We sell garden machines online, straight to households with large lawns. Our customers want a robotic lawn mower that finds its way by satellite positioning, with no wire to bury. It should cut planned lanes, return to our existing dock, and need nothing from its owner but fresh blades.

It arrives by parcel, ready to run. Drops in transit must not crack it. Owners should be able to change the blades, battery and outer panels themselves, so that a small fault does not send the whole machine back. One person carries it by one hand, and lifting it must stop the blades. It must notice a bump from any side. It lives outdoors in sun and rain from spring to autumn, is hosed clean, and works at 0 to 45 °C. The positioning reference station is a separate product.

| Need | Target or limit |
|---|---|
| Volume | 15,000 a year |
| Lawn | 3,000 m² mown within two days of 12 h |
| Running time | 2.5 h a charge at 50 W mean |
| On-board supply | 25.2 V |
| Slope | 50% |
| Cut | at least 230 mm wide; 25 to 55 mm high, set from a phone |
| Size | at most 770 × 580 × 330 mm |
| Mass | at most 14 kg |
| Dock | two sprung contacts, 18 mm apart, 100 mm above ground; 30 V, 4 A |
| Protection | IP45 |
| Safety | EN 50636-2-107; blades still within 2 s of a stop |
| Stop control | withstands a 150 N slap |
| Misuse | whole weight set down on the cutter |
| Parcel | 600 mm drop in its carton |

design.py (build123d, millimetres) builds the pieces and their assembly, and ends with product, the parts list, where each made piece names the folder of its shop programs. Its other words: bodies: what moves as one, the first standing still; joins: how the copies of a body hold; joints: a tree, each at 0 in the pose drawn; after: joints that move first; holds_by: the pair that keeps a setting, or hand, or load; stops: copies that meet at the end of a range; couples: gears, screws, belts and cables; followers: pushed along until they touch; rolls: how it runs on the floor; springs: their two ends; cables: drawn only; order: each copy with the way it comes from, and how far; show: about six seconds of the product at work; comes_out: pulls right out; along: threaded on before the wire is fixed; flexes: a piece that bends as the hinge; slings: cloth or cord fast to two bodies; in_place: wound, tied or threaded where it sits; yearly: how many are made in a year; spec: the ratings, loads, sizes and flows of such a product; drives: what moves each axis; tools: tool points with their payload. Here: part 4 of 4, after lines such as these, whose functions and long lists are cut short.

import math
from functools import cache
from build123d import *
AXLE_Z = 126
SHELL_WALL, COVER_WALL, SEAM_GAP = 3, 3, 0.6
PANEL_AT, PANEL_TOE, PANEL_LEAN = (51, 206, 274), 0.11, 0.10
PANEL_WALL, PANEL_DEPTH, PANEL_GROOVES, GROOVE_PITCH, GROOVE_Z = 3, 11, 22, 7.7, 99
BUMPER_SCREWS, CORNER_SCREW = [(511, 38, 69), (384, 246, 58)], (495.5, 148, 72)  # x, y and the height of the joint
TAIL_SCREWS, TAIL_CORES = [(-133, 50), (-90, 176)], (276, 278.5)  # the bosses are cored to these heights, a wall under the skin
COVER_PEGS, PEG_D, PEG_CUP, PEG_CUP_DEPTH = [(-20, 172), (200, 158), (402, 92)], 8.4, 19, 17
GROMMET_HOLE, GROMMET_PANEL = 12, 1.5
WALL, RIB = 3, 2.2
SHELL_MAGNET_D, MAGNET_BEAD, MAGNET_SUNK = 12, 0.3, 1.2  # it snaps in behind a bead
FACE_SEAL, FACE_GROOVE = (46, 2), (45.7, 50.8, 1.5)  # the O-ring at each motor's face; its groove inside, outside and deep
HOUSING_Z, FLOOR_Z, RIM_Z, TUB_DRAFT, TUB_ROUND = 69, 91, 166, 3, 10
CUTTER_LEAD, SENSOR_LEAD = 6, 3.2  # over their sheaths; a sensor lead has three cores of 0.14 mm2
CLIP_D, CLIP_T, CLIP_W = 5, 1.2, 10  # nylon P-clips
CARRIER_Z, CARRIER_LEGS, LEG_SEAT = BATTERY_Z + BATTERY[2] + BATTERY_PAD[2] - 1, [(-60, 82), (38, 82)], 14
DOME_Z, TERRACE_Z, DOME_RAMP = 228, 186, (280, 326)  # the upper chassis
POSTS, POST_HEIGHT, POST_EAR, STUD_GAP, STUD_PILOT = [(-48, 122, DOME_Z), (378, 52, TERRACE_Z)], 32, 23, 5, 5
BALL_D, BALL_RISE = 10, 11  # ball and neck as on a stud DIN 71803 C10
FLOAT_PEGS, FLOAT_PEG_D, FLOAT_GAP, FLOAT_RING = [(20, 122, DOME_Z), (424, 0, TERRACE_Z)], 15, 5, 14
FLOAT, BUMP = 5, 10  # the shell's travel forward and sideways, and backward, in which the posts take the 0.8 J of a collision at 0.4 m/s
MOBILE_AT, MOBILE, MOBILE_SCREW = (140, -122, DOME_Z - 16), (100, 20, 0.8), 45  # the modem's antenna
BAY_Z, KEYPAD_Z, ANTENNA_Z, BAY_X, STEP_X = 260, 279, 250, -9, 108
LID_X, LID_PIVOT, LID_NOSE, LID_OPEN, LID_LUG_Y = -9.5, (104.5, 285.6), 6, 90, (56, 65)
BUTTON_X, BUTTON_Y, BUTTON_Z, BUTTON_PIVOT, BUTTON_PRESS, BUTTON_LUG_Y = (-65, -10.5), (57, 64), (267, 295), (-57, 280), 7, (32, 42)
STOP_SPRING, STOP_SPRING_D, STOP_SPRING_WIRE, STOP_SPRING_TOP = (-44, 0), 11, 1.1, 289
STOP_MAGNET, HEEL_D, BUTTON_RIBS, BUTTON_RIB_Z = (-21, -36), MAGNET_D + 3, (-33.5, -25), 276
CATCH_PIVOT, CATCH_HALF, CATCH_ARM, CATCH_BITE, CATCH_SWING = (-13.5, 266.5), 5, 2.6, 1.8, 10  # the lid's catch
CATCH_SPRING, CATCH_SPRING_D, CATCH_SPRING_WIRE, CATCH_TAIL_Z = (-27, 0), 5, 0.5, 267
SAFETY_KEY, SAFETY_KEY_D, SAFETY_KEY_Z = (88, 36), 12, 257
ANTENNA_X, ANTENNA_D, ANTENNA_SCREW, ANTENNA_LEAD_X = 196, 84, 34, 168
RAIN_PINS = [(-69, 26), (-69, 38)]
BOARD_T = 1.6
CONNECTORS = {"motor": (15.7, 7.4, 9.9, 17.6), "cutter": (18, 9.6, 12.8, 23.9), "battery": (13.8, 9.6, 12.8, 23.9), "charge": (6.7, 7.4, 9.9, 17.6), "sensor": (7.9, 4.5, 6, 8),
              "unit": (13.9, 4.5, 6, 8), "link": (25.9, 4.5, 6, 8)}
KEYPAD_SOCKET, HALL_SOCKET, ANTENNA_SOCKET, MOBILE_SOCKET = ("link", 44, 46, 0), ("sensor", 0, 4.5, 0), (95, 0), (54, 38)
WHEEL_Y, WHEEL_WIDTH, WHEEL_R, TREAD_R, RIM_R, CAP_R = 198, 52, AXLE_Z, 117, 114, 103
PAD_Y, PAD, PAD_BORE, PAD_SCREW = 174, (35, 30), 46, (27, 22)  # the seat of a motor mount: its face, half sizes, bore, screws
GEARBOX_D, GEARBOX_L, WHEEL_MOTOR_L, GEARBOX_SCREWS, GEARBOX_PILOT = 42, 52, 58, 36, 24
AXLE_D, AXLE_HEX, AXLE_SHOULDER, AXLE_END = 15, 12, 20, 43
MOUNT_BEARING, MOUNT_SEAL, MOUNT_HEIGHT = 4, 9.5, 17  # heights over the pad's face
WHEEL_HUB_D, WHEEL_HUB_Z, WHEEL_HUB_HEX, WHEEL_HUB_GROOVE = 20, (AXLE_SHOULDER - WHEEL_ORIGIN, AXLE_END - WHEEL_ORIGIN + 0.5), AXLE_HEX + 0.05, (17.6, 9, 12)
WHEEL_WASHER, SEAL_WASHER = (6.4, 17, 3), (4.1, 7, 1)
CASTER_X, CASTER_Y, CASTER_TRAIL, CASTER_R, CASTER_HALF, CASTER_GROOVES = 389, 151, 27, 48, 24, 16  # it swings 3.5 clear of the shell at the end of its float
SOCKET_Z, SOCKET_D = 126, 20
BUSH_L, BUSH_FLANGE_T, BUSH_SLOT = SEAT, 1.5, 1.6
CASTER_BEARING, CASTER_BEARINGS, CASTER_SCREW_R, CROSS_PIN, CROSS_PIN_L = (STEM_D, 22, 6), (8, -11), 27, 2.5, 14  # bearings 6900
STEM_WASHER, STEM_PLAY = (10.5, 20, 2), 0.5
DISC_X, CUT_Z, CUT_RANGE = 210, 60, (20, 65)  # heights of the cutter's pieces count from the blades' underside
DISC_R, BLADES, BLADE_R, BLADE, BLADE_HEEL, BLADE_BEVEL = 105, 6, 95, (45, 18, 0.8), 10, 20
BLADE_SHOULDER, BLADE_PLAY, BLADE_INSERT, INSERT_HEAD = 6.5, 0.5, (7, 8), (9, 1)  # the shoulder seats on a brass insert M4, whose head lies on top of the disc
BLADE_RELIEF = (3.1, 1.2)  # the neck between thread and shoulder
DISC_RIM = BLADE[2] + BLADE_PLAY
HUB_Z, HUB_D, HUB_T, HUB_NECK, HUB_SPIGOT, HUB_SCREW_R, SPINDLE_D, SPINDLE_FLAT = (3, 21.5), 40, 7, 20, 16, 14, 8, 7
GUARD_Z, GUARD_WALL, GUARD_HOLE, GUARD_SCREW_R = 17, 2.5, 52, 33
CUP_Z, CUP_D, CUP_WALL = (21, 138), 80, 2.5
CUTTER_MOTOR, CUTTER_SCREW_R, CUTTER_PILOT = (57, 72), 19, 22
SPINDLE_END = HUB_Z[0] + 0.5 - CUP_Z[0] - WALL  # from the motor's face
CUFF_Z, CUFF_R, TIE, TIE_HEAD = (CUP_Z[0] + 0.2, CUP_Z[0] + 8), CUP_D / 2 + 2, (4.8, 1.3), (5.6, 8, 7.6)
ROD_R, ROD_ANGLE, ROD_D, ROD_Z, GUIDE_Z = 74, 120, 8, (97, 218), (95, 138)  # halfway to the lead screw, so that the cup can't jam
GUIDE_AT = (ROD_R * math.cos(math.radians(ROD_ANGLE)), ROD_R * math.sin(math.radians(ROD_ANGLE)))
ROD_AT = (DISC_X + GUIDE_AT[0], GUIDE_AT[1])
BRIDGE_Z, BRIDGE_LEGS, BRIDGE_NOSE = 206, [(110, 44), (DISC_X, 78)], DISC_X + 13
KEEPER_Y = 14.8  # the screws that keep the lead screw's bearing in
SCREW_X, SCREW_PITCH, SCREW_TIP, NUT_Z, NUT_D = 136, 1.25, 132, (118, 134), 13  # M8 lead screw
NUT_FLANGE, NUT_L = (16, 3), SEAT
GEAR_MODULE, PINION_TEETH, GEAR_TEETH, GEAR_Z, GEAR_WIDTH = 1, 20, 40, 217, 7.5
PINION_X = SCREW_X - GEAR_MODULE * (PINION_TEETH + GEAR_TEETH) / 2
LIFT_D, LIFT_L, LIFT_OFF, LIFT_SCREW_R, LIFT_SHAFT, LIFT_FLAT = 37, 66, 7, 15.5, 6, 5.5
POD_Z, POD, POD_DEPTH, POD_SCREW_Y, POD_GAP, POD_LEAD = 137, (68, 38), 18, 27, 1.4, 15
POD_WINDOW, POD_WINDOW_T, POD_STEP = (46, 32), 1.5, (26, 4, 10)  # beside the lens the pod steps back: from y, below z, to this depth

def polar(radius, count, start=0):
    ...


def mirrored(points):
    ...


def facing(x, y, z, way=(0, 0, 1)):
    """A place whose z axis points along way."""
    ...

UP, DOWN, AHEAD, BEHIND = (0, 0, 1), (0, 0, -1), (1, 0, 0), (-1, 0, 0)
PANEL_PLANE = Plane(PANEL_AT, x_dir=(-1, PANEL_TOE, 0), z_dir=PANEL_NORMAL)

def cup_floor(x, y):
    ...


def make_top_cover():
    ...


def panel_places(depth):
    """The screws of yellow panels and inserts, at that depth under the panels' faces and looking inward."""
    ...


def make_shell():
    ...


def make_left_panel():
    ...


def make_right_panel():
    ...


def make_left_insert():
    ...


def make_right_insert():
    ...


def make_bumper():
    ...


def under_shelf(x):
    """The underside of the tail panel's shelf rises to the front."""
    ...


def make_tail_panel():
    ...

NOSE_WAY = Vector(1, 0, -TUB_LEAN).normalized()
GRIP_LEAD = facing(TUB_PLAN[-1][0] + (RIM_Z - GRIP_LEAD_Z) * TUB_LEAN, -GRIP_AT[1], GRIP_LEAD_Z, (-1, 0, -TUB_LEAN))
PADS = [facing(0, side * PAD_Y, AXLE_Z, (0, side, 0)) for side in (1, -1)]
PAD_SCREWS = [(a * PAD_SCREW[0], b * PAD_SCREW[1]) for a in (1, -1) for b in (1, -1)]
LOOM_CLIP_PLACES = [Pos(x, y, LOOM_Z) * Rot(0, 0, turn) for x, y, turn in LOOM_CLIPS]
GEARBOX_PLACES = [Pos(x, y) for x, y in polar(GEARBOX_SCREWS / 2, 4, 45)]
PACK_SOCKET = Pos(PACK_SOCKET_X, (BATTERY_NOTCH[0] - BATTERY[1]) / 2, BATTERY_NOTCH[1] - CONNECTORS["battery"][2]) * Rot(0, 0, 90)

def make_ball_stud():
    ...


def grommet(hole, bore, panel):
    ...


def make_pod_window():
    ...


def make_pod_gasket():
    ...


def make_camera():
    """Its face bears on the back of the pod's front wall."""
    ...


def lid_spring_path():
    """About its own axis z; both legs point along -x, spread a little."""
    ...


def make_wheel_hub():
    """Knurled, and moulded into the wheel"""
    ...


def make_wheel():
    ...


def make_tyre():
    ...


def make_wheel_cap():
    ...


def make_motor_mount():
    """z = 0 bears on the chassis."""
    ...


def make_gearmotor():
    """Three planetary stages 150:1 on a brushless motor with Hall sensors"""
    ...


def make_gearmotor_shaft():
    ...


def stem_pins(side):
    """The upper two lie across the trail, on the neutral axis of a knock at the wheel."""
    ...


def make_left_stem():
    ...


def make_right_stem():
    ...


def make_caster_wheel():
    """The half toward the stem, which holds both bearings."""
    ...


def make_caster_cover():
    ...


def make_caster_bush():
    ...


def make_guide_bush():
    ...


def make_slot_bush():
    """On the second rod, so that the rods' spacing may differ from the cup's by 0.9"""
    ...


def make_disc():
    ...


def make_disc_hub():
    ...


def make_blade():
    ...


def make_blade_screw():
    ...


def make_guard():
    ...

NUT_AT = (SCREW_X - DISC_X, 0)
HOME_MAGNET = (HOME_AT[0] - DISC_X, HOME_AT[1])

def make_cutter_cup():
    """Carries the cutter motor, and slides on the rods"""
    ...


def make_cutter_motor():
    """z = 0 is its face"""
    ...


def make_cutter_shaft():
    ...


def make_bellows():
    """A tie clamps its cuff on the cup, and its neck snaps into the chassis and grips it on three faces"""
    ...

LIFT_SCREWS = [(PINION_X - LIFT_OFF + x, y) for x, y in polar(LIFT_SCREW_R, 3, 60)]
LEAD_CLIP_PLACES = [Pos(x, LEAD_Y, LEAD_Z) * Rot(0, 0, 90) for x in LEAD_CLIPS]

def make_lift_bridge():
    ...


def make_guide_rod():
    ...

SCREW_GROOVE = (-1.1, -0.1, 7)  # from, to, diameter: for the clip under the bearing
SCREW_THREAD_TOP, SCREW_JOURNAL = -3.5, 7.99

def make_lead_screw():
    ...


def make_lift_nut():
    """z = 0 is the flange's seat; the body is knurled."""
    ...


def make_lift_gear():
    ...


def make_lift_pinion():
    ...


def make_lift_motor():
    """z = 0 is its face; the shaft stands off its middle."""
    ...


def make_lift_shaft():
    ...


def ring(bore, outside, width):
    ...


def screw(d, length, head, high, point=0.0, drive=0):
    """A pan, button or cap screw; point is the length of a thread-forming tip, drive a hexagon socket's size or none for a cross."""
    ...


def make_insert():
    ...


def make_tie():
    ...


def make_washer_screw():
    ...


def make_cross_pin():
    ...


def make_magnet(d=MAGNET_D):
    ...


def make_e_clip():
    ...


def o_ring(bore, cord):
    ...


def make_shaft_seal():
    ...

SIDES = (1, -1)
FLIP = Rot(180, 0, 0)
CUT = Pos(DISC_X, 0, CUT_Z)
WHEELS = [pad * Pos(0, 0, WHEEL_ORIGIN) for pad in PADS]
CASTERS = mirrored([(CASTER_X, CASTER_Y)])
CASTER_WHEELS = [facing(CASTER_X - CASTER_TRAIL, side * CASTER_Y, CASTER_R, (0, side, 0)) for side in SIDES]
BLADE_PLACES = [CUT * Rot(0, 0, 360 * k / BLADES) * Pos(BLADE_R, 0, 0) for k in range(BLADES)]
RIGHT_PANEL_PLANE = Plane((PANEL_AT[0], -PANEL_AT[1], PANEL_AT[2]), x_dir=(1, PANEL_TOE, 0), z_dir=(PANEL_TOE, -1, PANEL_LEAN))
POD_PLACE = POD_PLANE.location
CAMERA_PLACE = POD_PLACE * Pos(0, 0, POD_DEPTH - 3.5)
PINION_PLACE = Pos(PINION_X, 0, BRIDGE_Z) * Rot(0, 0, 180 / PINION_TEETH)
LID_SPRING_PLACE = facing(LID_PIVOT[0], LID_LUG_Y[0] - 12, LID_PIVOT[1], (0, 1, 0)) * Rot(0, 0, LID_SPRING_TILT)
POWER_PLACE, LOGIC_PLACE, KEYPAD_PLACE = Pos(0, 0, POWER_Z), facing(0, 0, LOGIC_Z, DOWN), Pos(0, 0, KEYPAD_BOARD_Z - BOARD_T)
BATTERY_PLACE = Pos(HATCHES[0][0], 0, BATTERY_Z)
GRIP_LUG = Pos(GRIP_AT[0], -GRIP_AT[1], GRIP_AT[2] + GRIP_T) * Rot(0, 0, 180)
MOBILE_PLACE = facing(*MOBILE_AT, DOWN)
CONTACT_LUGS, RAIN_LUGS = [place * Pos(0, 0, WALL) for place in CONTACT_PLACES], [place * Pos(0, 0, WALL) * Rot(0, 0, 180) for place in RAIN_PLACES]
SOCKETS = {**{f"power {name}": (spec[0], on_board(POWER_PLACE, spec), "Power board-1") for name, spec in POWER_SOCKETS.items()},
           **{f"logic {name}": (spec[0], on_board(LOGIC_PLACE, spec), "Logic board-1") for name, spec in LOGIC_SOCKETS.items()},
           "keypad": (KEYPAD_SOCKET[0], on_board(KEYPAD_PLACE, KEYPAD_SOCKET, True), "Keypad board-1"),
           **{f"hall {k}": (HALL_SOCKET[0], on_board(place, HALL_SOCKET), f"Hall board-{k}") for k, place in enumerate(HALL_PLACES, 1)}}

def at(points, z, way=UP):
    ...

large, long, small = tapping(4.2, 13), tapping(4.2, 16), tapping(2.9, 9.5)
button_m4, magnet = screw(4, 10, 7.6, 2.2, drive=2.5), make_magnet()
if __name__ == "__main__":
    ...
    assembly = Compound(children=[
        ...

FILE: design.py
        POD_PLACE * Pos(0, 0, POD_DEPTH - POD_WINDOW_T) * make_pod_window(),  # Pod window-1
        POD_PLACE * make_pod_gasket(),  # Pod gasket-1
        CAMERA_PLACE * make_camera(),  # Camera-1
        *[POD_PLACE * facing(side * POD_SCREW_Y, 0, -WALL, DOWN) * small for side in SIDES],  # Pod screw
        # wheel drives
        *[pad * make_motor_mount() for pad in PADS],  # Motor mount
        *[pad * Pos(0, 0, -FACE_GROOVE[2] / 2) * o_ring(*FACE_SEAL) for pad in PADS],  # Mount O-ring
        *[pad * place * large for pad in PADS for place in at(PAD_SCREWS, WALL)],  # Mount screw
        *[pad * make_gearmotor() for pad in PADS],  # Wheel gearmotor
        *[pad * make_gearmotor_shaft() for pad in PADS],  # Wheel shaft
        *[pad * place * screw(4, 10, 7, 4, drive=3) for pad in PADS for place in at(polar(GEARBOX_SCREWS / 2, 4, 45), WALL + SEAL_WASHER[2])],  # Gearbox screw
        *[pad * place * Pos(0, 0, WALL) * ring(*SEAL_WASHER) for pad in PADS for place in GEARBOX_PLACES],  # Gearbox seal
        *[pad * Pos(0, 0, MOUNT_BEARING) * ring(AXLE_D, 24, 5) for pad in PADS],  # Axle bearing
        *[pad * Pos(0, 0, MOUNT_SEAL) * make_shaft_seal() for pad in PADS],  # Axle seal
        *[place * make_wheel() for place in WHEELS],  # Wheel
        *[place * make_wheel_hub() for place in WHEELS],  # Wheel hub
        *[place * make_tyre() for place in WHEELS],  # Tyre
        *[place * Pos(0, 0, WHEEL_HUB_Z[1]) * ring(*WHEEL_WASHER) for place in WHEELS],  # Wheel washer
        *[place * Pos(0, 0, WHEEL_HUB_Z[1] + WHEEL_WASHER[2]) * screw(6, 16, 10.5, 3.3, drive=4) for place in WHEELS],  # Wheel screw
        *[place * Pos(0, 0, WHEEL_WIDTH) * make_wheel_cap() for place in WHEELS],  # Wheel cap
        # casters
        *[facing(x, y, z, way) * make_caster_bush() for x, y in CASTERS for z, way in ((RIM_Z, UP), (SOCKET_Z, DOWN))],  # Caster bush
        Pos(*CASTERS[0], 0) * make_left_stem(),  # Left stem-1
        Pos(*CASTERS[1], 0) * make_right_stem(),  # Right stem-1
        *[Pos(x, y, z) * ring(*STEM_WASHER) for x, y in CASTERS for z in (SOCKET_Z - BUSH_FLANGE_T - STEM_WASHER[2], RIM_Z + BUSH_FLANGE_T + STEM_PLAY)],  # Stem washer
        *[Pos(x, y, 0) * place * make_cross_pin() for (x, y), side in zip(CASTERS, SIDES) for place in stem_pins(side)],  # Cross pin
        *[place * make_caster_wheel() for place in CASTER_WHEELS],  # Caster wheel
        *[place * Pos(0, 0, z) * ring(*CASTER_BEARING) for place in CASTER_WHEELS for z in CASTER_BEARINGS],  # Caster bearing
        *[place * FLIP * make_caster_cover() for place in CASTER_WHEELS],  # Caster cover
        *[place * FLIP * hole * small for place in CASTER_WHEELS for hole in at(polar(CASTER_SCREW_R, 3, -90), 2.5)],  # Caster screw
        # lift
        *[Pos(x, y, ROD_Z[0]) * make_guide_rod() for x, y in mirrored([ROD_AT])],  # Guide rod
        Location() * make_lift_bridge(),  # Lift bridge-1
        *[place * large for place in at(mirrored(BRIDGE_LEGS), FLOOR_Z + LEG_SEAT + WALL)],  # Bridge screw
        Pos(SCREW_X, 0, BRIDGE_Z) * ring(8, 22, 7),  # Lift bearing-1
        *[Pos(SCREW_X, side * KEEPER_Y, BRIDGE_Z + 7) * make_washer_screw() for side in SIDES],  # Keeper screw
        Pos(SCREW_X, 0, BRIDGE_Z) * make_lead_screw(),  # Lead screw-1
        Pos(SCREW_X, 0, BRIDGE_Z + SCREW_GROOVE[0] + 0.05) * Rot(0, 0, 180) * make_e_clip(),  # Lead screw clip-1
        Pos(SCREW_X, 0, GEAR_Z) * make_lift_gear(),  # Lift gear-1
        PINION_PLACE * Pos(0, 0, GEAR_Z - BRIDGE_Z) * make_lift_pinion(),  # Lift pinion-1
        Pos(PINION_X, 0, BRIDGE_Z) * make_lift_motor(),  # Lift motor-1
        PINION_PLACE * make_lift_shaft(),  # Lift shaft-1
        *[place * screw(3, 6, 5.6, 2.4) for place in at(LIFT_SCREWS, BRIDGE_Z + WALL)],  # Lift motor screw
        # cutter
        CUT * make_cutter_cup(),  # Cutter cup-1
        *[CUT * facing(*GUIDE_AT, z, way) * make_guide_bush() for z, way in zip(GUIDE_Z[::-1], (UP, DOWN))],  # Guide bush
        *[CUT * facing(GUIDE_AT[0], -GUIDE_AT[1], z, way) * make_slot_bush() for z, way in zip(GUIDE_Z[::-1], (UP, DOWN))],  # Slot bush
        CUT * Pos(*NUT_AT, NUT_Z[0]) * make_lift_nut(),  # Lift nut-1
        CUT * Pos(*HOME_MAGNET, CUP_Z[1] - 2) * magnet,  # Home magnet-1
        CUT * Pos(0, 0, CUP_Z[0] + WALL - FACE_GROOVE[2] / 2) * o_ring(*FACE_SEAL),  # Cutter O-ring-1
        CUT * Pos(0, 0, CUP_Z[0] + WALL) * make_cutter_motor(),  # Cutter motor-1
        CUT * Pos(0, 0, CUP_Z[0] + WALL) * make_cutter_shaft(),  # Cutter shaft-1
        *[CUT * place * button_m4 for place in at(polar(CUTTER_SCREW_R, 4, 45), CUP_Z[0], DOWN)],  # Cutter motor screw
        CUT * make_bellows(),  # Bellows-1
        CUT * Pos(0, 0, CUFF_Z[0] + 4) * make_tie(),  # Bellows tie-1
        CUT * make_guard(),  # Guard-1
        *[CUT * place * large for place in at(polar(GUARD_SCREW_R, 4), GUARD_Z, DOWN)],  # Guard screw
        CUT * make_disc_hub(),  # Disc hub-1
        CUT * facing(0, 0, HUB_Z[0], DOWN) * ring(5.3, 15, 1),  # Hub washer-1
        CUT * facing(0, 0, HUB_Z[0] - 1, DOWN) * screw(5, 12, 9.5, 2.75, drive=3),  # Hub screw-1
        CUT * make_disc(),  # Disc-1
        *[CUT * place * button_m4 for place in at(polar(HUB_SCREW_R, 4, 45), HUB_Z[0], DOWN)],  # Disc screw
        *[place * make_blade() for place in BLADE_PLACES],  # Blade
        *[place * make_blade_screw() for place in BLADE_PLACES],  # Blade screw
        *[place * Pos(0, 0, DISC_RIM + BLADE_INSERT[1]) * make_insert() for place in BLADE_PLACES],  # Blade insert
        # shell
        Location() * make_shell(),  # Shell-1
        *[facing(x, y, z + POST_HEIGHT + STUD_GAP, DOWN) * make_ball_stud() for x, y, z in mirrored(POSTS)],  # Ball stud
        *[Pos(x, y, z + FLOAT_GAP + MAGNET_SUNK) * make_magnet(SHELL_MAGNET_D) for x, y, z in mirrored(FLOAT_PEGS)],  # Shell magnet
        *[Pos(x, y, cup_floor(x, y)) * grommet(GROMMET_HOLE, 8, GROMMET_PANEL) for x, y in mirrored(COVER_PEGS)],  # Cover grommet
        PANEL_PLANE.location * make_left_panel(),  # Left panel-1
        RIGHT_PANEL_PLANE.location * make_right_panel(),  # Right panel-1
        PANEL_PLANE.location * make_left_insert(),  # Left insert-1
        RIGHT_PANEL_PLANE.location * make_right_insert(),  # Right insert-1

        *[place * small for place in panel_places(PANEL_DEPTH + SHELL_WALL)],  # Panel screw
        Location() * make_bumper(),  # Bumper-1
        *[facing(x, y, z - 3, DOWN) * large for x, y, z in mirrored(BUMPER_SCREWS)],  # Bumper screw
        *[facing(x, y, z - 3, DOWN) * small for x, y, z in mirrored([CORNER_SCREW])],  # Corner screw
        Location() * make_tail_panel(),  # Tail panel-1
        *[facing(x, y, under_shelf(x), DOWN) * large for x, y in mirrored(TAIL_SCREWS)],  # Tail screw
        Location() * make_top_cover(),  # Top cover-1
    ])


# ---------------------------------------------------------------- the product
def of(name, *numbers):
    """The names of copies: of("Wheel") is the first, of("Wheel", 2) the second, of("Screw", 5, 8) the fifth to the eighth."""
    first, last = (numbers[0], numbers[-1]) if numbers else (1, 1)
    return [f"{name}-{k}" for k in range(first, last + 1)]


def put(copies, way=UP, travel=30):
    return {"put": copies if isinstance(copies, list) else [copies], "from": [round(v, 4) for v in Vector(way)], "travel": travel}


def group(name, first, *steps):
    return {"group": name, "steps": [{"put": [first]}, *steps]}


def made(folder, material, finish, **more):
    return {"folder": folder, "material": material, "finish": finish, **more}


def thread(male, d, pitch, start, end):
    return {"male": male, "d": d, "pitch": pitch, "from": list(start), "to": list(end)}


def tapped(d, pitch, points, depth):
    return [thread(False, d, pitch, (x, y, 0), (x, y, depth)) for x, y in points]


def point(place, *local):
    return [round(v, 2) for v in (place * Pos(*local)).position]


def hinge(name, on, centre, axis, **more):
    return {"name": name, "type": "hinge", "on": on, "moves": name, "at": list(centre), "axis": list(axis), **more}


def connector(name, role):
    kind = SOCKETS[name][0]
    return f"{kind.capitalize()} {role}-{[key for key in SOCKETS if SOCKETS[key][0] == kind].index(name) + 1}"


def fit_connectors(prefix, way):
    return [put([connector(name, role) for name in SOCKETS if name.startswith(prefix)], way, 12) for role in ("socket", "plug")]


def plug_end(name, along=0.0):
    """Where a lead leaves its plug, and which way."""
    kind, place, _ = SOCKETS[name]
    return point(place, along, 0, CONNECTORS[kind][3]), tuple(Plane(place).z_dir)


def lug_end(place):
    return point(place, -18, 0, 2.4), tuple(-Plane(place).x_dir)


def through_clip(place, d, aside=0.0):
    return [point(place, aside, y, d / 2 + CLIP_T) for y in (-CLIP_W, 0, CLIP_W)]


def lead(d, start, way, end, finish="black rubber", riding=0):
    """A cable from start through the points of its way to end; the first points may ride with the cutter.
    Each end is a socket's name, or a point and the way that the cable leaves it."""
    (first, out), (last, back) = (plug_end(e) if isinstance(e, str) else e for e in (start, end))
    points = [Vector(*p) for p in (first, *way, last)]
    ways = [Vector(out), *(((b - a).normalized() + (c - b).normalized()).normalized() for a, b, c in zip(points, points[1:], points[2:])), -Vector(back)]
    return {"d": d, "finish": finish, "through": [["height" if k < riding else "chassis", [round(v, 2) for v in p], [round(v, 3) for v in w]] for k, (p, w) in enumerate(zip(points, ways))]}


def pack_wire(d, u, v, finish):
    """One wire of the battery's loom, u and v off the loom's middle. Its loop of 110 mm lets the pack come out through the hatch before it is unplugged."""
    way = [(-31, -31, 135), (-18, -35, 138), (-4, -47, 133), (22, -54, 121), (52, -56, 116), (66, -60, 134), (48, -62, 151), (18, -70, 154), (5, -82, 174), (6, -88, 200), (9, -76, 217)]
    ends = point(BATTERY_PLACE * PACK_SOCKET, u, v, CONNECTORS["battery"][3]), point(SOCKETS["power battery"][1], u, v, CONNECTORS["battery"][3])
    return lead(d, (ends[0], UP), [(x - v / 2, y + u * 0.6, z + v / 2) for x, y, z in way], (ends[1], UP), finish)


GREY, DARK, GLOSS, BLACK, YELLOW = "#5c5d62 plastic", "#505258 plastic", "#484c52 plastic", "#1d1d1f plastic", "#ffb300 plastic"
LARGE, LONG, SMALL = {"bought": "TAPPING 4.2x13"}, {"bought": "TAPPING 4.2x16"}, {"bought": "TAPPING 2.9x9.5"}
PATCH = "with locking patch"
BUTTON_M4, MAGNET = {"bought": f"ISO7380 M4x10 {PATCH}"}, {"bought": "MAGNET 8x3"}
WASHER_SCREW = {"bought": "thread-forming screw for plastics 3 x 8, washer head 10", "material": "steel", "finish": "zinc steel", "grams": 1.1,
                "threads": [thread(True, 3, -1.2, (0, 0, 0), (0, 0, -8))]}
LUG = {"bought": "insulated narrow cable lug for M4", "material": "copper", "finish": "tin", "grams": 0.7}
CLIP = {"material": "PA6", "finish": "black plastic", "grams": 0.6}
BEARING = {"material": "bearing steel 100Cr6", "finish": "steel"}
# 25 W at 4600 rpm through 150:1 at 70% gives 5.4 N m; a 50% slope asks 4.2 of each wheel, and 4.5 while speeding up.
GEARMOTOR = "planetary gear motor 42 mm, brushless 24 V 25 W with Hall sensors, 150:1, 31 rpm, 5.4 N m, 15 N m peak"
CUTTER = "brushless motor 57 mm, 24 V 80 W with Hall sensors, 2400 rpm, 0.32 N m, sealed face and ball bearings"
LIFTER = "spur gear motor with encoder, 37 mm, 24 V 8 W, 200 rpm, 0.18 N m"
CONNECTOR_NAMES = {"motor": "Micro-Fit 3.0, 8 ways", "cutter": "Mini-Fit Jr, 8 ways, 9 A", "battery": "Mini-Fit Jr, 6 ways, 9 A", "charge": "Micro-Fit 3.0, 2 ways",
                   "sensor": "JST PH, 3 ways", "unit": "JST PH, 6 ways", "link": "JST PH, 12 ways"}
NAMED_SIDES = [(1, "left", 1), (2, "right", -1)]
INWARD = [(-PANEL_TOE, -side, -PANEL_LEAN) for side in SIDES]
GUIDE_BUSHES = [*of("Guide bush", 1, 2), *of("Slot bush", 1, 2)]
SHELL_COPIES = ["Shell-1", *of("Ball stud", 1, 4), *of("Shell magnet", 1, 3), *of("Cover grommet", 1, 6), "Left panel-1", "Right panel-1", "Left insert-1", "Right insert-1",
                *of("Panel screw", 1, 12),
                "Bumper-1", *of("Bumper screw", 1, 4), *of("Corner screw", 1, 2), "Tail panel-1", *of("Tail screw", 1, 4)]


def wheel_drive_steps(k, name, side):
    out, into = (0, side, 0), (0, -side, 0)
    return [group(f"{name} drive", f"Motor mount-{k}", put(f"Axle bearing-{k}", out, 20), put([f"Wheel gearmotor-{k}", f"Wheel shaft-{k}"], into, 60),
                  *(put(of(name, 4 * k - 3, 4 * k), out) for name in ("Gearbox seal", "Gearbox screw")),
                  put(f"Axle seal-{k}", out, 40), put(f"Mount O-ring-{k}", into, 120)),
            put(f"@{name} drive", out, 130), put(of("Mount screw", 4 * k - 3, 4 * k), out)]


def wheel_steps(k, name, side):
    out = (0, side, 0)
    return [group(f"{name} wheel", f"Wheel hub-{k}", put(f"Wheel-{k}", out), {"put": [f"Tyre-{k}"], "in_place": "poured"}), put(f"@{name} wheel", out, 60),
            put(f"Wheel washer-{k}", out, 40), put(f"Wheel screw-{k}", out, 50), put(f"Wheel cap-{k}", out)]


def caster_steps(k, name, side):
    out, into, pins = (0, side, 0), (0, -side, 0), of("Cross pin", 4 * k - 3, 4 * k)
    return [group(f"{name} caster wheel", f"Caster wheel-{k}", put(f"Caster bearing-{2 * k - 1}", out), put(f"Caster bearing-{2 * k}", into)),
            group(f"{name} caster", f"{name.capitalize()} stem-1", put(pins[0], into, 20), put(pins[2], DOWN, 20), put(f"@{name} caster wheel", into, 50), put(pins[3], DOWN, 60),
                  put(f"Caster cover-{k}", into),
                  put(of("Caster screw", 3 * k - 2, 3 * k), into, 40), put(f"Stem washer-{2 * k - 1}", UP, 70)),
            put(f"@{name} caster", DOWN, 90), put(f"Stem washer-{2 * k}", UP, 15), put(pins[1], out, 20)]


product = {
    "name": "Robotic lawn mower",
    "yearly": 15000,
    "pieces": {
        "Shell": made("shell", "PP", GREY), "Top cover": made("top_cover", "PP", DARK), "Bumper": made("bumper", "PP", "#303032 plastic"), "Tail panel": made("tail_panel", "PP", GREY),
        "Left panel": made("left_panel", "ASA", YELLOW), "Right panel": made("right_panel", "ASA", YELLOW), "Left insert": made("left_insert", "ASA", GLOSS),
        "Right insert": made("right_insert", "ASA", GLOSS),
        "Lower chassis": made("lower_chassis", "PP-GF30", BLACK), "Upper chassis": made("upper_chassis", "PP-GF30", BLACK), "Hatch": made("hatch", "PP-GF30", BLACK),
        "Hatch gasket": made("hatch_gasket", "foam", "black foam"), "Battery pad": made("battery_pad", "foam", "black foam"), "Board carrier": made("board_carrier", "PP-GF30", BLACK),
        "Shell post": made("shell_post", "rubber EPDM", "black rubber"), "Grip strip": made("grip_strip", "stainless steel 304", "blackened steel"),
        "Charging contact": made("charging_contact", "phosphor bronze", "nickel"), "Contact holder": made("contact_holder", "PP", BLACK),
        "Camera pod": made("camera_pod", "ASA", BLACK), "Pod window": made("pod_window", "PC", "clear"), "Pod gasket": made("pod_gasket", "foam", "black foam"),
        "Antenna cover": made("antenna_cover", "ASA", "#101012 plastic"), "Lid": made("lid", "ASA", "#101012 plastic"),
        "Lid spring": made("lid_spring", "stainless spring steel 301", "stainless steel", flexible=True),
        "Stop button": made("stop_button", "ASA", "#e8232a plastic"), "Stop spring": made("stop_spring", "stainless steel 304", "stainless steel"),
        "Lid catch": made("lid_catch", "acetal (POM)", BLACK), "Catch spring": made("catch_spring", "stainless steel 304", "stainless steel"),
        "Safety key": made("safety_key", "ASA", "#e8232a plastic"), "Keypad": made("keypad", "silicone", "clear"),
        "Power board": made("power_board", "FR4", "green"), "Logic board": made("logic_board", "FR4", "green"), "Keypad board": made("keypad_board", "FR4", "green"),
        "Hall board": made("hall_board", "FR4", "green"),
        "Wheel": made("wheel", "PP-GF30", BLACK), "Tyre": made("tyre", "TPE", "black rubber"), "Wheel cap": made("wheel_cap", "PP", "#232325 plastic"),
        "Wheel hub": made("wheel_hub", "aluminium 6061-T6", "aluminium"), "Motor mount": made("motor_mount", "PA6-GF30", BLACK),
        "Left stem": made("left_stem", "stainless steel 304", "stainless steel"), "Right stem": made("right_stem", "stainless steel 304", "stainless steel"),
        "Caster wheel": made("caster_wheel", "PP", BLACK), "Caster cover": made("caster_cover", "PP", BLACK),
        **{name: made(folder, "phosphor bronze", "bronze") for name, folder in (("Caster bush", "caster_bush"), ("Guide bush", "bush"), ("Slot bush", "slot_bush"))},
        "Disc": made("disc", "PA6-GF30", BLACK),
        "Disc hub": made("disc_hub", "aluminium 6061-T6", "aluminium",
                         threads=[thread(False, 4, 0.7, (x, y, HUB_Z[0] + WALL), (x, y, HUB_Z[0] + WALL + HUB_T)) for x, y in polar(HUB_SCREW_R, 4, 45)]),
        "Blade": made("blade", "steel C45", "steel"),
        "Blade screw": made("blade_screw", "bolt steel 23MnB4", "zinc steel", threads=[thread(True, 4, 0.7, (0, 0, DISC_RIM + BLADE_INSERT[1]), (0, 0, DISC_RIM + BLADE_RELIEF[1]))]),
        "Guard": made("guard", "PP", BLACK), "Cutter cup": made("cutter_cup", "PA6-GF30", BLACK), "Bellows": made("bellows", "rubber EPDM", "black rubber"),
        "Lift bridge": made("lift_bridge", "PA6-GF30", BLACK), "Guide rod": made("guide_rod", "stainless steel 304", "stainless steel"),
        "Lead screw": made("lead_screw", "cold-heading steel C10C", "zinc steel", threads=[thread(True, 8, SCREW_PITCH, (0, 0, SCREW_TIP - BRIDGE_Z), (0, 0, SCREW_THREAD_TOP))]),
        "Lift nut": made("lift_nut", "brass C360", "brass", threads=[thread(False, 8, SCREW_PITCH, (0, 0, -NUT_FLANGE[1]), (0, 0, NUT_L))]),
        "Lift gear": made("lift_gear", "acetal (POM)", "white plastic"), "Lift pinion": made("lift_pinion", "acetal (POM)", "white plastic"),
        "Wheel gearmotor": {"bought": GEARMOTOR, "material": "steel", "finish": "blackened steel", "grams": 710, "threads": tapped(4, 0.7, polar(GEARBOX_SCREWS / 2, 4, 45), -10)},
        "Wheel shaft": {"bought": GEARMOTOR, "material": "steel", "finish": "steel", "grams": 75, "threads": [thread(False, 6, 1, (0, 0, AXLE_END), (0, 0, AXLE_END - 16))]},
        "Cutter motor": {"bought": CUTTER, "material": "steel", "finish": "aluminium", "grams": 760, "threads": tapped(4, 0.7, polar(CUTTER_SCREW_R, 4, 45), 9)},
        "Cutter shaft": {"bought": CUTTER, "material": "steel", "finish": "steel", "grams": 55, "threads": [thread(False, 5, 0.8, (0, 0, SPINDLE_END), (0, 0, SPINDLE_END + 13))]},
        "Lift motor": {"bought": LIFTER, "material": "steel", "finish": "zinc steel", "grams": 165, "threads": tapped(3, 0.5, [(x - PINION_X, y) for x, y in LIFT_SCREWS], -4)},
        "Lift shaft": {"bought": LIFTER, "material": "steel", "finish": "steel", "grams": 7},
        "Battery": {"bought": "lithium-ion battery pack 25.2 V 6 Ah, 7S2P, with protection board and thermistor", "material": "PVC", "finish": "blue plastic", "grams": 800},
        "Camera": {"bought": "smart camera module with its own image processor, serial port and three white LEDs, 5 V 2 W", "material": "ABS", "finish": "black plastic", "grams": 18},
        "Antenna": {"bought": "potted active GNSS patch antenna, 3.3 V, on an 84 mm ground plane", "material": "FR4", "finish": "#c9b79a plastic", "grams": 75},
        "Mobile antenna": {"bought": "LTE board antenna 700 to 2700 MHz, 100 x 20, with its coaxial lead and U.FL plug", "material": "FR4", "finish": "black plastic", "grams": 5},
        **{f"{kind.capitalize()} {role}": {"bought": f"{role} {name}", "material": "PA6", "finish": "white plastic" if "JST" in name else "black plastic", "grams": 1}
           for kind, name in CONNECTOR_NAMES.items() for role in ("socket", "plug")},
        "Pack plug": {"bought": f"plug {CONNECTOR_NAMES['battery']}", "material": "PA6", "finish": "black plastic", "grams": 1}, "Contact terminal": LUG, "Electrode terminal": LUG,
        "Grip terminal": {**LUG, "bought": "insulated narrow cable lug for M3"},
        **{name: {"bought": f"nylon P-clip {d} mm, 10 wide, M4, black", **CLIP} for name, d in (("Cable clip", CLIP_D), ("Lead clip", CUTTER_LEAD))},
        "Bellows tie": {"bought": "weatherproof black cable tie, 4.8 wide, drawn closed to 84", "material": "PA6", "finish": "black plastic", "grams": 2.5},
        "Vent membrane": {"bought": "weldable waterproof acoustic vent membrane 14 mm, ePTFE on PP fleece", "material": "PP", "finish": "black fabric", "grams": 0.05},
        "Seal": {"bought": "EPDM foam cord 4 mm", "material": "foam", "finish": "black foam", "grams": 10},
        **dict.fromkeys(("Mount O-ring", "Cutter O-ring"), {"bought": "ORING 46x2"}), "Electrode O-ring": {"bought": "ORING 4x1"},
        "Gearbox seal": {"bought": "bonded seal M4, 4.1 x 7 x 1, nitrile", "material": "steel", "finish": "zinc steel", "grams": 0.15},
        **dict.fromkeys(("Contact O-ring", "Cover O-ring"), {"bought": "ORING 4x1.5"}),
        "Lead grommet": {"bought": "push-in grommet with a tapered lip, hole 6.4, bore 1.5", "material": "rubber", "finish": "black rubber", "grams": 0.4},
        "Axle seal": {"bought": "rotary shaft seal 15 x 26 x 7, type A, nbr", "material": "rubber NBR", "finish": "black rubber", "grams": 4},
        "Cover grommet": {"bought": "push-in grommet with a tapered lip, hole 12, bore 8", "material": "rubber", "finish": "black rubber", "grams": 0.8},
        "Axle bearing": {"bought": "BEARING 6802"},
        "Caster bearing": {"bought": "sealed ball bearing 6900-2RS, 10 x 22 x 6", **BEARING, "grams": 9.5},
        "Lift bearing": {"bought": "sealed ball bearing 608-2RS, 8 x 22 x 7", **BEARING, "grams": 12},
        "Ball stud": {"bought": "ball stud 10 mm with a thread-forming shank 6 x 12.5 for plastics", "material": "steel", "finish": "zinc steel", "grams": 8,
                      "threads": [thread(True, 6, -1, (0, 0, 0), (0, 0, -12.5))]},
        "Cross pin": {"bought": "stainless roll pin 2.5 x 14", "material": "stainless spring steel 301", "finish": "stainless steel", "grams": 0.3},
        "Hinge pin": {"bought": "stainless grooved pin ISO 8742, 3 x 30, grooved in its middle third", "material": "stainless steel 304", "finish": "stainless steel", "grams": 1.7},
        "Lead screw clip": {"bought": "DIN6799 7"}, "Stem washer": {"bought": "ISO7089 M10"},
        "Wheel washer": {"bought": "thick washer DIN 7349 M6, 17 x 3, zinc steel", "material": "steel", "finish": "zinc steel", "grams": 4.6},
        "Hub washer": {"bought": "large or penny washer ISO7093 M5, 15 x 1, zinc steel", "material": "steel", "finish": "zinc steel", "grams": 1.5},
        "Wheel screw": {"bought": f"ISO7380 M6x16 {PATCH}"}, "Hub screw": {"bought": f"ISO7380 M5x12 {PATCH}"}, "Gearbox screw": {"bought": f"ISO4762 M4x10 {PATCH}"},
        "Lift motor screw": {"bought": f"ISO7045 M3x6 {PATCH}"}, "Spring washer": {"bought": "DIN137 M4"},
        "Blade insert": {"bought": "headed brass heat-set insert M4, knurled body 7 x 8, head 9 x 1", "material": "brass C360", "finish": "brass", "grams": 2.2,
                         "threads": [thread(False, 4, 0.7, (0, 0, INSERT_HEAD[1]), (0, 0, -BLADE_INSERT[1]))]},
        "Contact screw": {"bought": "ISO7045 M4x10 stainless, self-sealing under the head", "finish": "stainless steel"},
        "Rain electrode": {"bought": f"ISO7045 M4x8 stainless, {PATCH}", "finish": "stainless steel"}, **dict.fromkeys(("Contact nut", "Electrode nut"), {"bought": "ISO4032 M4"}),
        **dict.fromkeys(("Post screw", "Keeper screw"), WASHER_SCREW), "Shell magnet": {"bought": "MAGNET 12x3"},
        **dict.fromkeys(("Stop magnet", "Lid magnet", "Key magnet", "Home magnet"), MAGNET), **dict.fromkeys(("Cutter motor screw", "Disc screw"), BUTTON_M4),
        **dict.fromkeys(("Rim screw", "Holder screw"), LONG),
        **dict.fromkeys(("Hatch screw", "Carrier screw", "Antenna cover screw", "Mount screw", "Bridge screw", "Guard screw", "Bumper screw", "Tail screw", "Clip screw"), LARGE),
        **dict.fromkeys(("Power board screw", "Logic board screw", "Keypad screw", "Hall board screw", "Antenna screw", "Mobile antenna screw", "Grip screw", "Pod screw",
                         "Caster screw", "Panel screw", "Corner screw"), SMALL),
    },
    "bodies": {
        "chassis": ["Lower chassis-1"],
        **{f"{name} wheel": [f"{piece}-{k}" for piece in ("Wheel shaft", "Wheel hub", "Wheel", "Tyre", "Wheel washer", "Wheel screw", "Wheel cap")] for k, name, _ in NAMED_SIDES},
        **{f"{name} caster": [f"{name.capitalize()} stem-1", *of("Stem washer", 2 * k - 1, 2 * k), *of("Cross pin", 4 * k - 3, 4 * k)] for k, name, _ in NAMED_SIDES},
        **{f"{name} caster wheel": [f"Caster wheel-{k}", f"Caster cover-{k}", *of("Caster bearing", 2 * k - 1, 2 * k), *of("Caster screw", 3 * k - 2, 3 * k)] for k, name, _ in NAMED_SIDES},
        "height": ["Cutter cup-1", *GUIDE_BUSHES, "Lift nut-1", "Home magnet-1", "Cutter O-ring-1", "Cutter motor-1", *of("Cutter motor screw", 1, 4), "Bellows tie-1", "Guard-1",
                   *of("Guard screw", 1, 4)],
        "lead screw": ["Lead screw-1", "Lead screw clip-1", "Lift gear-1"],
        "lift pinion": ["Lift shaft-1", "Lift pinion-1"],
        "disc": ["Cutter shaft-1", "Disc hub-1", "Hub washer-1", "Hub screw-1", "Disc-1", *of("Disc screw", 1, 4), *of("Blade screw", 1, BLADES), *of("Blade insert", 1, BLADES)],
        **{f"blade {k}": of("Blade", k) for k in range(1, BLADES + 1)},
        "stop button": ["Stop button-1", "Stop magnet-1"], "lid catch": ["Lid catch-1", "Hinge pin-5"], "lid": ["Lid-1", "Lid magnet-1"],
        "safety key": ["Safety key-1", "Key magnet-1"], "shell": SHELL_COPIES, "top cover": ["Top cover-1"],
    },
    "joins": [
        *([f"Caster bush-{k}", "Lower chassis-1", "press"] for k in range(1, 5)), *([copy, "Cutter cup-1", "press"] for copy in GUIDE_BUSHES),
        *(join for k, name, _ in NAMED_SIDES for join in (
            [f"Wheel-{k}", f"Wheel hub-{k}", "overmould"], [f"Tyre-{k}", f"Wheel-{k}", "overmould"], [f"Wheel cap-{k}", f"Wheel-{k}", "snap"],
            [f"Axle bearing-{k}", f"Motor mount-{k}", "press"], [f"Axle seal-{k}", f"Motor mount-{k}", "press"], [f"Guide rod-{k}", "Lower chassis-1", "press"],
            *([pin, f"{name.capitalize()} stem-1", "press"] for pin in of("Cross pin", 4 * k - 3, 4 * k)),
            *([ring, f"Caster wheel-{k}", "press"] for ring in of("Caster bearing", 2 * k - 1, 2 * k)))),
        ["Pod window-1", "Camera pod-1", "glue"], ["Camera-1", "Camera pod-1", "glue"],
        ["Lift bearing-1", "Lift bridge-1", "press"], ["Lift nut-1", "Cutter cup-1", "press"], ["Lift gear-1", "Lead screw-1", "press"], ["Lift pinion-1", "Lift shaft-1", "press"],
        ["Lead screw clip-1", "Lead screw-1", "snap"],
        ["Home magnet-1", "Cutter cup-1", "glue"], ["Stop magnet-1", "Stop button-1", "glue"], ["Lid magnet-1", "Lid-1", "glue"], ["Key magnet-1", "Safety key-1", "glue"],
        *([copy, "Shell-1", "snap"] for copy in of("Shell magnet", 1, 3)), ["Vent membrane-1", "Upper chassis-1", "weld"],
        *([copy, "Disc-1", "press"] for copy in of("Blade insert", 1, BLADES)),  # inserts, bushes and the lift nut are melted in by their knurls
        *([copy, "Shell-1", "snap"] for copy in of("Cover grommet", 1, 6)), *([copy, "Upper chassis-1", "press"] for copy in of("Hinge pin", 1, 4)), ["Hinge pin-5", "Lid catch-1", "press"],
        ["Bellows-1", "Lower chassis-1", "snap"], ["Bellows tie-1", "Bellows-1", "clamp"],
        *([f"Ball stud-{k}", f"Shell post-{k}", "snap"] for k in range(1, 5)), ["Lead grommet-1", "Upper chassis-1", "snap"], ["Lead grommet-2", "Lower chassis-1", "snap"],
        ["Pack plug-1", "Battery-1", "press"],  # every plug also has a latch or a friction lock
        *([connector(name, "socket"), board, "solder"] for name, (_, _, board) in SOCKETS.items()), *([connector(name, "plug"), connector(name, "socket"), "press"] for name in SOCKETS),
    ],
    "joints": [
        *(joint for k, name, side in NAMED_SIDES for joint in (
            hinge(f"{name} wheel", "chassis", (0, side * WHEEL_Y, AXLE_Z), (0, 1, 0)), hinge(f"{name} caster", "chassis", (CASTER_X, side * CASTER_Y, SOCKET_Z), UP),
            hinge(f"{name} caster wheel", f"{name} caster", (CASTER_X - CASTER_TRAIL, side * CASTER_Y, CASTER_R), (0, 1, 0)))),
        {"name": "height", "type": "slide", "on": "chassis", "moves": "height", "at": [*ROD_AT, CUT_Z + GUIDE_Z[0]], "axis": list(UP), "range": [z - CUT_Z for z in CUT_RANGE]},
        hinge("lead screw", "chassis", (SCREW_X, 0, BRIDGE_Z), UP), hinge("lift pinion", "chassis", (PINION_X, 0, BRIDGE_Z), UP),
        hinge("disc", "height", (DISC_X, 0, CUT_Z + CUP_Z[0]), UP),
        *(hinge(f"blade {k}", "disc", point(place, 0, 0, 0), UP) for k, place in enumerate(BLADE_PLACES, 1)),
        hinge("stop button", "chassis", (BUTTON_PIVOT[0], 0, BUTTON_PIVOT[1]), (0, 1, 0), range=[0, BUTTON_PRESS]),
        hinge("lid catch", "chassis", (CATCH_PIVOT[0], 0, CATCH_PIVOT[1]), (0, -1, 0), range=[0, CATCH_SWING]),
        hinge("lid", "chassis", (LID_PIVOT[0], 0, LID_PIVOT[1]), (0, 1, 0), range=[0, LID_OPEN], after={"stop button": BUTTON_PRESS}),
        {"name": "safety key", "type": "slide", "on": "chassis", "moves": "safety key", "at": [*SAFETY_KEY, KEYPAD_Z], "axis": list(UP), "range": [0, 25], "comes_out": True,
         "holds_by": "hand", "after": {"stop button": BUTTON_PRESS, "lid": LID_OPEN}},
        # The shell floats on all four posts, also 5 mm to either side, and rises about 2 mm when the mower is lifted by it; one travel is listed
        {"name": "shell", "type": "slide", "on": "chassis", "moves": "shell", "at": [*POSTS[0][:2], DOME_Z + POST_HEIGHT / 2], "axis": list(AHEAD), "range": [-BUMP, FLOAT],
         "flexes": "Shell post-1"},
        {"name": "top cover", "type": "slide", "on": "shell", "moves": "top cover", "at": [*COVER_PEGS[0], cup_floor(*COVER_PEGS[0])], "axis": list(UP), "range": [0, 170],
         "comes_out": True, "holds_by": ["Cover grommet-1", "Top cover-1"]},
    ],
    "stops": [{"joint": "height", "at": CUT_RANGE[0] - CUT_Z, "between": ["Guide bush-2", "Lower chassis-1"]},
              {"joint": "height", "at": CUT_RANGE[1] - CUT_Z, "between": ["Guide bush-1", "Lift bridge-1"]},
              *({"joint": "stop button", "at": angle, "between": ["Stop button-1", "Upper chassis-1"]} for angle in (0, BUTTON_PRESS)),
              {"joint": "lid", "at": 0, "between": ["Lid-1", "Upper chassis-1"]}, {"joint": "lid", "at": LID_OPEN, "between": ["Lid-1", "Antenna cover-1"]},
              {"joint": "safety key", "at": 0, "between": ["Safety key-1", "Upper chassis-1"]},
              *({"joint": "shell", "at": end, "between": ["Shell-1", "Upper chassis-1"]} for end in (-BUMP, FLOAT))],
    "followers": [{"joint": "lid catch", "between": ["Lid catch-1", "Stop button-1"], "toward": -1}],
    "couples": [{"follows": "lead screw", "drive": "height", "ratio": -360 / SCREW_PITCH, "between": ["Lead screw-1", "Lift nut-1"]},
                {"follows": "lift pinion", "drive": "lead screw", "ratio": -GEAR_TEETH / PINION_TEETH, "between": ["Lift pinion-1", "Lift gear-1"]}],
    "springs": [{"copy": "Stop spring-1", "from": ["chassis", [*STOP_SPRING, BAY_Z]], "to": ["stop button", [*STOP_SPRING, STOP_SPRING_TOP]]},
                {"copy": "Catch spring-1", "from": ["chassis", [*CATCH_SPRING, BAY_Z]], "to": ["lid catch", [*CATCH_SPRING, CATCH_TAIL_Z]]},
                {"copy": "Lid spring-1", "from": ["chassis", point(LID_SPRING_PLACE, *lid_spring_path() @ 1)], "to": ["lid", point(LID_SPRING_PLACE, *lid_spring_path() @ 0)]},
                *({"copy": f"Shell post-{k}", "from": ["chassis", [x, y, z]], "to": ["shell", [x, y, z + POST_HEIGHT + STUD_GAP - BALL_RISE]]}
                  for k, (x, y, z) in enumerate(mirrored(POSTS), 1))],
    "slings": [["Bellows-1", "chassis", "height"]],  # a rubber bellows that folds and is never taut
    "rolls": {"along": list(AHEAD), "wheels": [wheel for k, name, _ in NAMED_SIDES for wheel in ([f"{name} wheel", f"Tyre-{k}"], [f"{name} caster wheel", f"Caster wheel-{k}"])]},
    "drives": [*({"joint": f"{name} wheel", "by": [f"Wheel gearmotor-{k}", f"Wheel shaft-{k}"], "rated": 5.4, "peak": 15, "speed": 182} for k, name, _ in NAMED_SIDES),
               {"joint": "height", "by": ["Lift motor-1", "Lift shaft-1"], "rated": 200, "peak": 400, "speed": 2},
               {"joint": "disc", "by": ["Cutter motor-1", "Cutter shaft-1"], "rated": 0.32, "peak": 0.6, "speed": 14400}],
    "tools": [{"on": "Disc-1", "at": [DISC_X, 0, CUT_Z], "payload_kg": 0}],
    # Rails: pack 25.2 V (29.4 V full), 15 A fuse, on the power board; 5 V 2 A from its converter; 3.3 V on power and logic board.
    # On and off: the ON key or the dock starts the converter, and the controller holds it; off, the pack gives 0.25 mA.
    # Charge: 30 V 4 A through the contacts, a 5 A fuse, a transistor switch and two diodes. The controller charges from 0 to 45 C and ends at 29.0 V;
    # a comparator opens the switch at 29.25 V by itself, and the pack's own board stands behind both.
    # Wheel motors (3 A peak, 5 A plugs) and cutter motor (8 A peak, 9 A plug, 0.75 mm2): three half bridges each on the power board; phases and Hall sensors share one 8-way lead.
    # Lift motor and its encoder: an H-bridge on the power board that limits it to 0.36 A, or 400 N at a stop; one 6-way lead; the height's home sensor has a 3-way lead.
    # Logic board, on a 12-way link: three shell sensors (bump and lift), keypad with the lid's sensor, camera and lamp, rain electrodes, satellite and mobile antenna.
    # Stop circuit: the magnets of key and lid (each at a Hall switch) and the button's (south pole down; 6 mT up, 9 mT after 3 degrees, at a linear sensor with a window
    # of 3 to 9 mT) hold the 30 A relay that feeds all drivers, and a hand on the handle's strip should drop it, but a glove may prevent that. STOP lets the lid spring open, so the relay stays dropped.
    # The controller reads all four as a second channel, and waits for the keypad before it starts again; it precharges the drivers' rail, and finds a welded contact by its voltage.
    # Brakes: a second relay drops with the first and lays the cutter's windings on two resistors, which stop the disc in 1.8 s; the wheels' bridges short their windings.
    "cables": [
        *(lead(4.5, ((0, side * (PAD_Y - GEARBOX_L - WHEEL_MOTOR_L), AXLE_Z + 10), (0, -side, 0)),
               [(-2, side * 51, 148), (-8, side * 64, 162), (-12, side * 81, 174), (-12, side * 88, 200), (-19, side * 76, 217)], f"power {name}") for _, name, side in NAMED_SIDES),
        # two plus and two minus wires of 1.3 mm2, 7 A each at the peak, and the thermistor's pair
        *(pack_wire(d, u, v, colour) for d, u, colour in ((2.4, -4.2, "red rubber"), (2.4, 0, "black rubber"), (1.4, 4.2, "white plastic")) for v in (2.1, -2.1)),
        # one turn inside the cup follows the cutter's stroke
        lead(CUTTER_LEAD, ((DISC_X + 16, 8, CUT_Z + CUP_Z[0] + WALL + CUTTER_MOTOR[1] - 2), UP),
             [(230, -3, 170), (217, -23, 176), (194, -20, 180), (181, 1, 184), (189, 21, 191), (203, 31, 207),
              *(p for place in LEAD_CLIP_PLACES for p in through_clip(place, CUTTER_LEAD)), (92, 40, 230), (60, 54, 228)], "power cutter", riding=3),
        lead(3, ((PINION_X - LIFT_OFF - 16, 0, BRIDGE_Z - 56), BEHIND), [(74, -12, 156), (78, -36, 178), (82, -46, 198), (73, -44, 209)], "power lift"),
        lead(SENSOR_LEAD, "hall 4", [(162, -36, 237), (112, -40, 232), (72, -24, 210)], "power home"),
        lead(1.8, lug_end(GRIP_LUG), [point(GRIP_LEAD, 0, 0, z) for z in (8, 0, -4)] + [(-83, -54, 146), (-84, -50, 176), (-81, -44, 200)], "power grip"),
        *(lead(2, lug_end(lug), [(412, side * 4 - 10, 108), (376, side * 2 - 44, 114), *(p for place in LOOM_CLIP_PLACES for p in through_clip(place, CLIP_D, side * 1.1)), (120, side * 2 - 112, 150),
                                 (66, side * 2 - 98, 200), (52, side * 2 - 70, 214)], "power charge", colour)
          for lug, side, colour in zip(CONTACT_LUGS, SIDES, ("red rubber", "black rubber"))),
        lead(3, (point(CAMERA_PLACE, 0, 0, -12), tuple(-NOSE_WAY)),
             [point(POD_PLACE, 0, 0, -8), (430, 30, 140), (340, 72, 136), (280, 104, 150), (200, 112, 176), (130, 96, 202), (96, 60, 222)], "logic camera"),
        # its loop lets the upper chassis be raised before it is unplugged
        lead(4, "power link", [(-66, 8, 208), (-48, 30, 212), (-10, 34, 214), (14, 10, 216), (0, -20, 218), (-30, -16, 222)], "logic link"),
        *(lead(1.2, plug_end("keypad", u), [(45 + u, 52, 254.5), (47 + u, 61, 250), (50 + u, 61, 236), (51 + u, 53, 232)], plug_end("logic keypad", u), "grey plastic") for u in (-6, 6)),
        *(lead(SENSOR_LEAD, f"hall {k}", [(19, side * 104, 197), (22, side * 76, 220), (12, side * 54, 229)], f"logic {name}") for k, name, side in NAMED_SIDES),
        lead(SENSOR_LEAD, "hall 3", [(408, -14, 154), (340, -66, 160), (280, -100, 180), (200, -104, 196), (120, -90, 210), (82, -58, 222)], "logic front"),
        *(lead(1.4, lug_end(lug), [(u - 43, -y - 6, 254), (u - 42, -54, 253.5), (u - 42, -58, 246), (u - 42, -54, 234)], plug_end("logic rain", u))
          for lug, (_, y), u in zip(RAIN_LUGS, RAIN_PINS, (2, -2))),
        lead(1.8, ((ANTENNA_LEAD_X, 0, ANTENNA_Z + 8), DOWN), [(ANTENNA_LEAD_X, 0, 247), (156, 10, 234), (124, 8, 241), (104, 2, 239)],
             (point(LOGIC_PLACE, *ANTENNA_SOCKET, BOARD_T + 1), DOWN)),
        lead(1.4, (point(MOBILE_PLACE, 0, 0, MOBILE[2]), DOWN), [(134, -118, 203), (108, -100, 203), (72, -64, 216), (56, -42, 232)],
             (point(LOGIC_PLACE, *MOBILE_SOCKET, BOARD_T + 1), DOWN)),
    ],
    "order": [
        {"put": ["Lower chassis-1"]},
        put(["Caster bush-1", "Caster bush-3"]), put(["Caster bush-2", "Caster bush-4"], DOWN), put(of("Guide rod", 1, 2), UP, 80),
        put(of("Contact O-ring", 1, 2), DOWN), put(of("Charging contact", 1, 2), DOWN, 40), put(of("Contact screw", 1, 2), DOWN), put(of("Contact terminal", 1, 2), UP, 80),
        put(of("Spring washer", 1, 2), UP, 80), put(of("Contact nut", 1, 2), UP, 80), put(of("Cable clip", 1, 2), UP, 80), put(of("Clip screw", 1, 2), UP, 80),
        put("Grip strip-1"), put("Grip terminal-1"), put(of("Grip screw", 1, 2)), put("Lead grommet-2", Plane(GRIP_LEAD).z_dir, 10),
        put("Contact holder-1", DOWN, 40), put(of("Holder screw", 1, 2), DOWN),
        group("camera", "Camera pod-1", put("Pod window-1", NOSE_WAY, 10), put("Camera-1", -NOSE_WAY), put("Pod gasket-1", -NOSE_WAY, 10)), put("@camera", NOSE_WAY),
        put(of("Pod screw", 1, 2), -NOSE_WAY, 15),
        *(step for side in NAMED_SIDES for step in wheel_drive_steps(*side)),

        put("Bellows-1", DOWN, 70),
        group("cutter", "Cutter cup-1", put(GUIDE_BUSHES[::2]), put(GUIDE_BUSHES[1::2], DOWN), put("Lift nut-1", DOWN), put("Home magnet-1"),
              put("Cutter O-ring-1", UP, 130), put(["Cutter motor-1", "Cutter shaft-1"], UP, 150), put(of("Cutter motor screw", 1, 4), DOWN)),
        group("home sensor", "Hall board-4", *fit_connectors("hall 4", UP)),
        group("lift", "Lift bridge-1", put("Lift bearing-1"), put(of("Keeper screw", 1, 2)), put("Lead screw-1", UP, 100), put("Lead screw clip-1", AHEAD),
              put(["Lift motor-1", "Lift shaft-1"], DOWN, 40), put(of("Lift motor screw", 1, 3)),
              put("Lift pinion-1"), put("Lift gear-1"), put("@home sensor"), put("Hall board screw-4"), put("@cutter", DOWN, 110),
              put(of("Lead clip", 1, 2)), put(of("Clip screw", 3, 4))),
        # on the bench the lift's own motor runs the screw into the cup's nut; bridge and cup then slip down the rods together, and come off so for service
        put("@lift", UP, 160), put(of("Bridge screw", 1, 4), UP, 130), {"put": ["Bellows tie-1"], "in_place": "tied"},
        group("power board", "Power board-1", *fit_connectors("power", UP)),
        group("carrier", "Board carrier-1", put("Battery pad-2", DOWN), put("@power board"), put(of("Power board screw", 1, 7))),
        put("@carrier", UP, 140), put(of("Carrier screw", 1, 4), UP, 130),
        group("keypad board", "Keypad board-1", *fit_connectors("keypad", DOWN)), group("logic board", "Logic board-1", *fit_connectors("logic", DOWN)),
        *(group(f"shell sensor {k}", f"Hall board-{k}", *fit_connectors(f"hall {k}", DOWN)) for k in (1, 2, 3)),
        group("key", "Safety key-1", put("Key magnet-1", DOWN, 10)), group("button", "Stop button-1", put("Stop magnet-1", DOWN, 10)),
        group("lid", "Lid-1", put("Lid magnet-1", DOWN, 10)),
        group("upper chassis", "Upper chassis-1", put("Keypad-1", DOWN, 130), put("@keypad board", DOWN, 130), put(of("Keypad screw", 1, 4), DOWN, 130),
              put("Vent membrane-1"), put(of("Electrode O-ring", 1, 2)), put(of("Rain electrode", 1, 2)), put(of("Electrode terminal", 1, 2), DOWN, 100),
              put(of("Electrode nut", 1, 2), DOWN, 100), put("@logic board", DOWN, 100), put(of("Logic board screw", 1, 5), DOWN, 100),
              *(put(f"@shell sensor {k}", DOWN, 70) for k in (1, 2, 3)), put(of("Hall board screw", 1, 3), DOWN, 70), put("Mobile antenna-1", DOWN, 70),
              put(of("Mobile antenna screw", 1, 2), DOWN, 70),
              put("Lead grommet-1"), put(of("Cover O-ring", 1, 3)), put("Antenna-1"), put(of("Antenna screw", 1, 2)), put(of("Shell post", 1, 4)), put(of("Post screw", 1, 8), UP, 40),
              put("Antenna cover-1", UP, 50), put(of("Antenna cover screw", 1, 3), DOWN, 100),
              put("@key"), put("Lid spring-1"), put("@lid"), put("Hinge pin-1", (0, 1, 0)), put("Hinge pin-2", (0, -1, 0)),
              put("Catch spring-1"), {"put": ["Lid catch-1"], "path": [[0, 0, 0.5], [-3, 0, 0], [0, 0, 30]]}, put("Hinge pin-5", (0, 1, 0)),
              put("Stop spring-1"), put("@button", UP, 50), put("Hinge pin-3", (0, 1, 0)), put("Hinge pin-4", (0, -1, 0))),
        put("Seal-1", UP, 80), put("@upper chassis", UP, 100), put(of("Rim screw", 1, 20), UP, 140),
        group("battery", "Battery-1", {"put": ["Pack plug-1"], "path": [[0, 0, 12], [0, -30, 0]]}), put("@battery", DOWN, 110),
        group("battery hatch", "Hatch-1", put("Hatch gasket-1", UP, 10), put("Battery pad-1", UP, 10)), group("front hatch", "Hatch-2", put("Hatch gasket-2", UP, 10)),
        put("@battery hatch", DOWN), put("@front hatch", DOWN), put(of("Hatch screw", 1, 8), DOWN),
        *(step for side in NAMED_SIDES for step in caster_steps(*side)),
        put("Guard-1", DOWN, 40), put(of("Guard screw", 1, 4), DOWN, 40), put("Disc hub-1", DOWN), put("Hub washer-1", DOWN), put("Hub screw-1", DOWN),
        group("disc", "Disc-1", put(of("Blade insert", 1, BLADES), UP, 10), put(of("Blade", 1, BLADES), DOWN, 10), put(of("Blade screw", 1, BLADES), DOWN)),
        put("@disc", DOWN), put(of("Disc screw", 1, 4), DOWN),
        *(step for side in NAMED_SIDES for step in wheel_steps(*side)),
        group("shell", "Shell-1", put(of("Ball stud", 1, 4), DOWN, 250), put(of("Shell magnet", 1, 3), DOWN, 220), put(of("Cover grommet", 1, 6)),
              *(step for (k, name, _), into in zip(NAMED_SIDES, INWARD) for step in (
                  *(put(f"{name.capitalize()} {piece}-1", -Vector(into).normalized(), 70) for piece in ("panel", "insert")),
                  put(of("Panel screw", 6 * k - 5, 6 * k), Vector(into).normalized(), 15))),
              put("Bumper-1", DOWN, 60), put([*of("Bumper screw", 1, 4), *of("Corner screw", 1, 2)], DOWN, 50), put("Tail panel-1", DOWN, 40), put(of("Tail screw", 1, 4), DOWN, 20)),
        put("@shell", UP, 280), put("Top cover-1", UP, 190),
    ],
    "show": [{"move": {"height": -30, "disc": -720}, "seconds": 1.2}, {"move": {"roll": 450, "disc": -2880}, "seconds": 2.2, "steady": True},
             {"move": {"shell": -BUMP, "height": 0, "disc": -3240}, "seconds": 0.6}, {"move": {"shell": 0, "roll": 250, "left caster": 180, "right caster": -180}, "seconds": 0.8},
             {"move": {"stop button": BUTTON_PRESS}, "seconds": 0.4}, {"move": {"lid": LID_OPEN}, "seconds": 0.8}],
    "spec": {"size": [695, 526, 300], "grams": 12700, "volts": 25.2, "watts": 50, "ip": 45, "run_hours": 2.5,
             "loads": [{"joint": "left wheel", "newton_metres": 15}, {"on": "Stop button-1", "newtons": 150, "way": list(DOWN), "at": [sum(BUTTON_RIBS) / 2, 0, BUTTON_Z[1]]},
                       {"on": "Disc-1", "newtons": 125, "way": list(UP), "at": [DISC_X, 0, CUT_Z]}]},
}
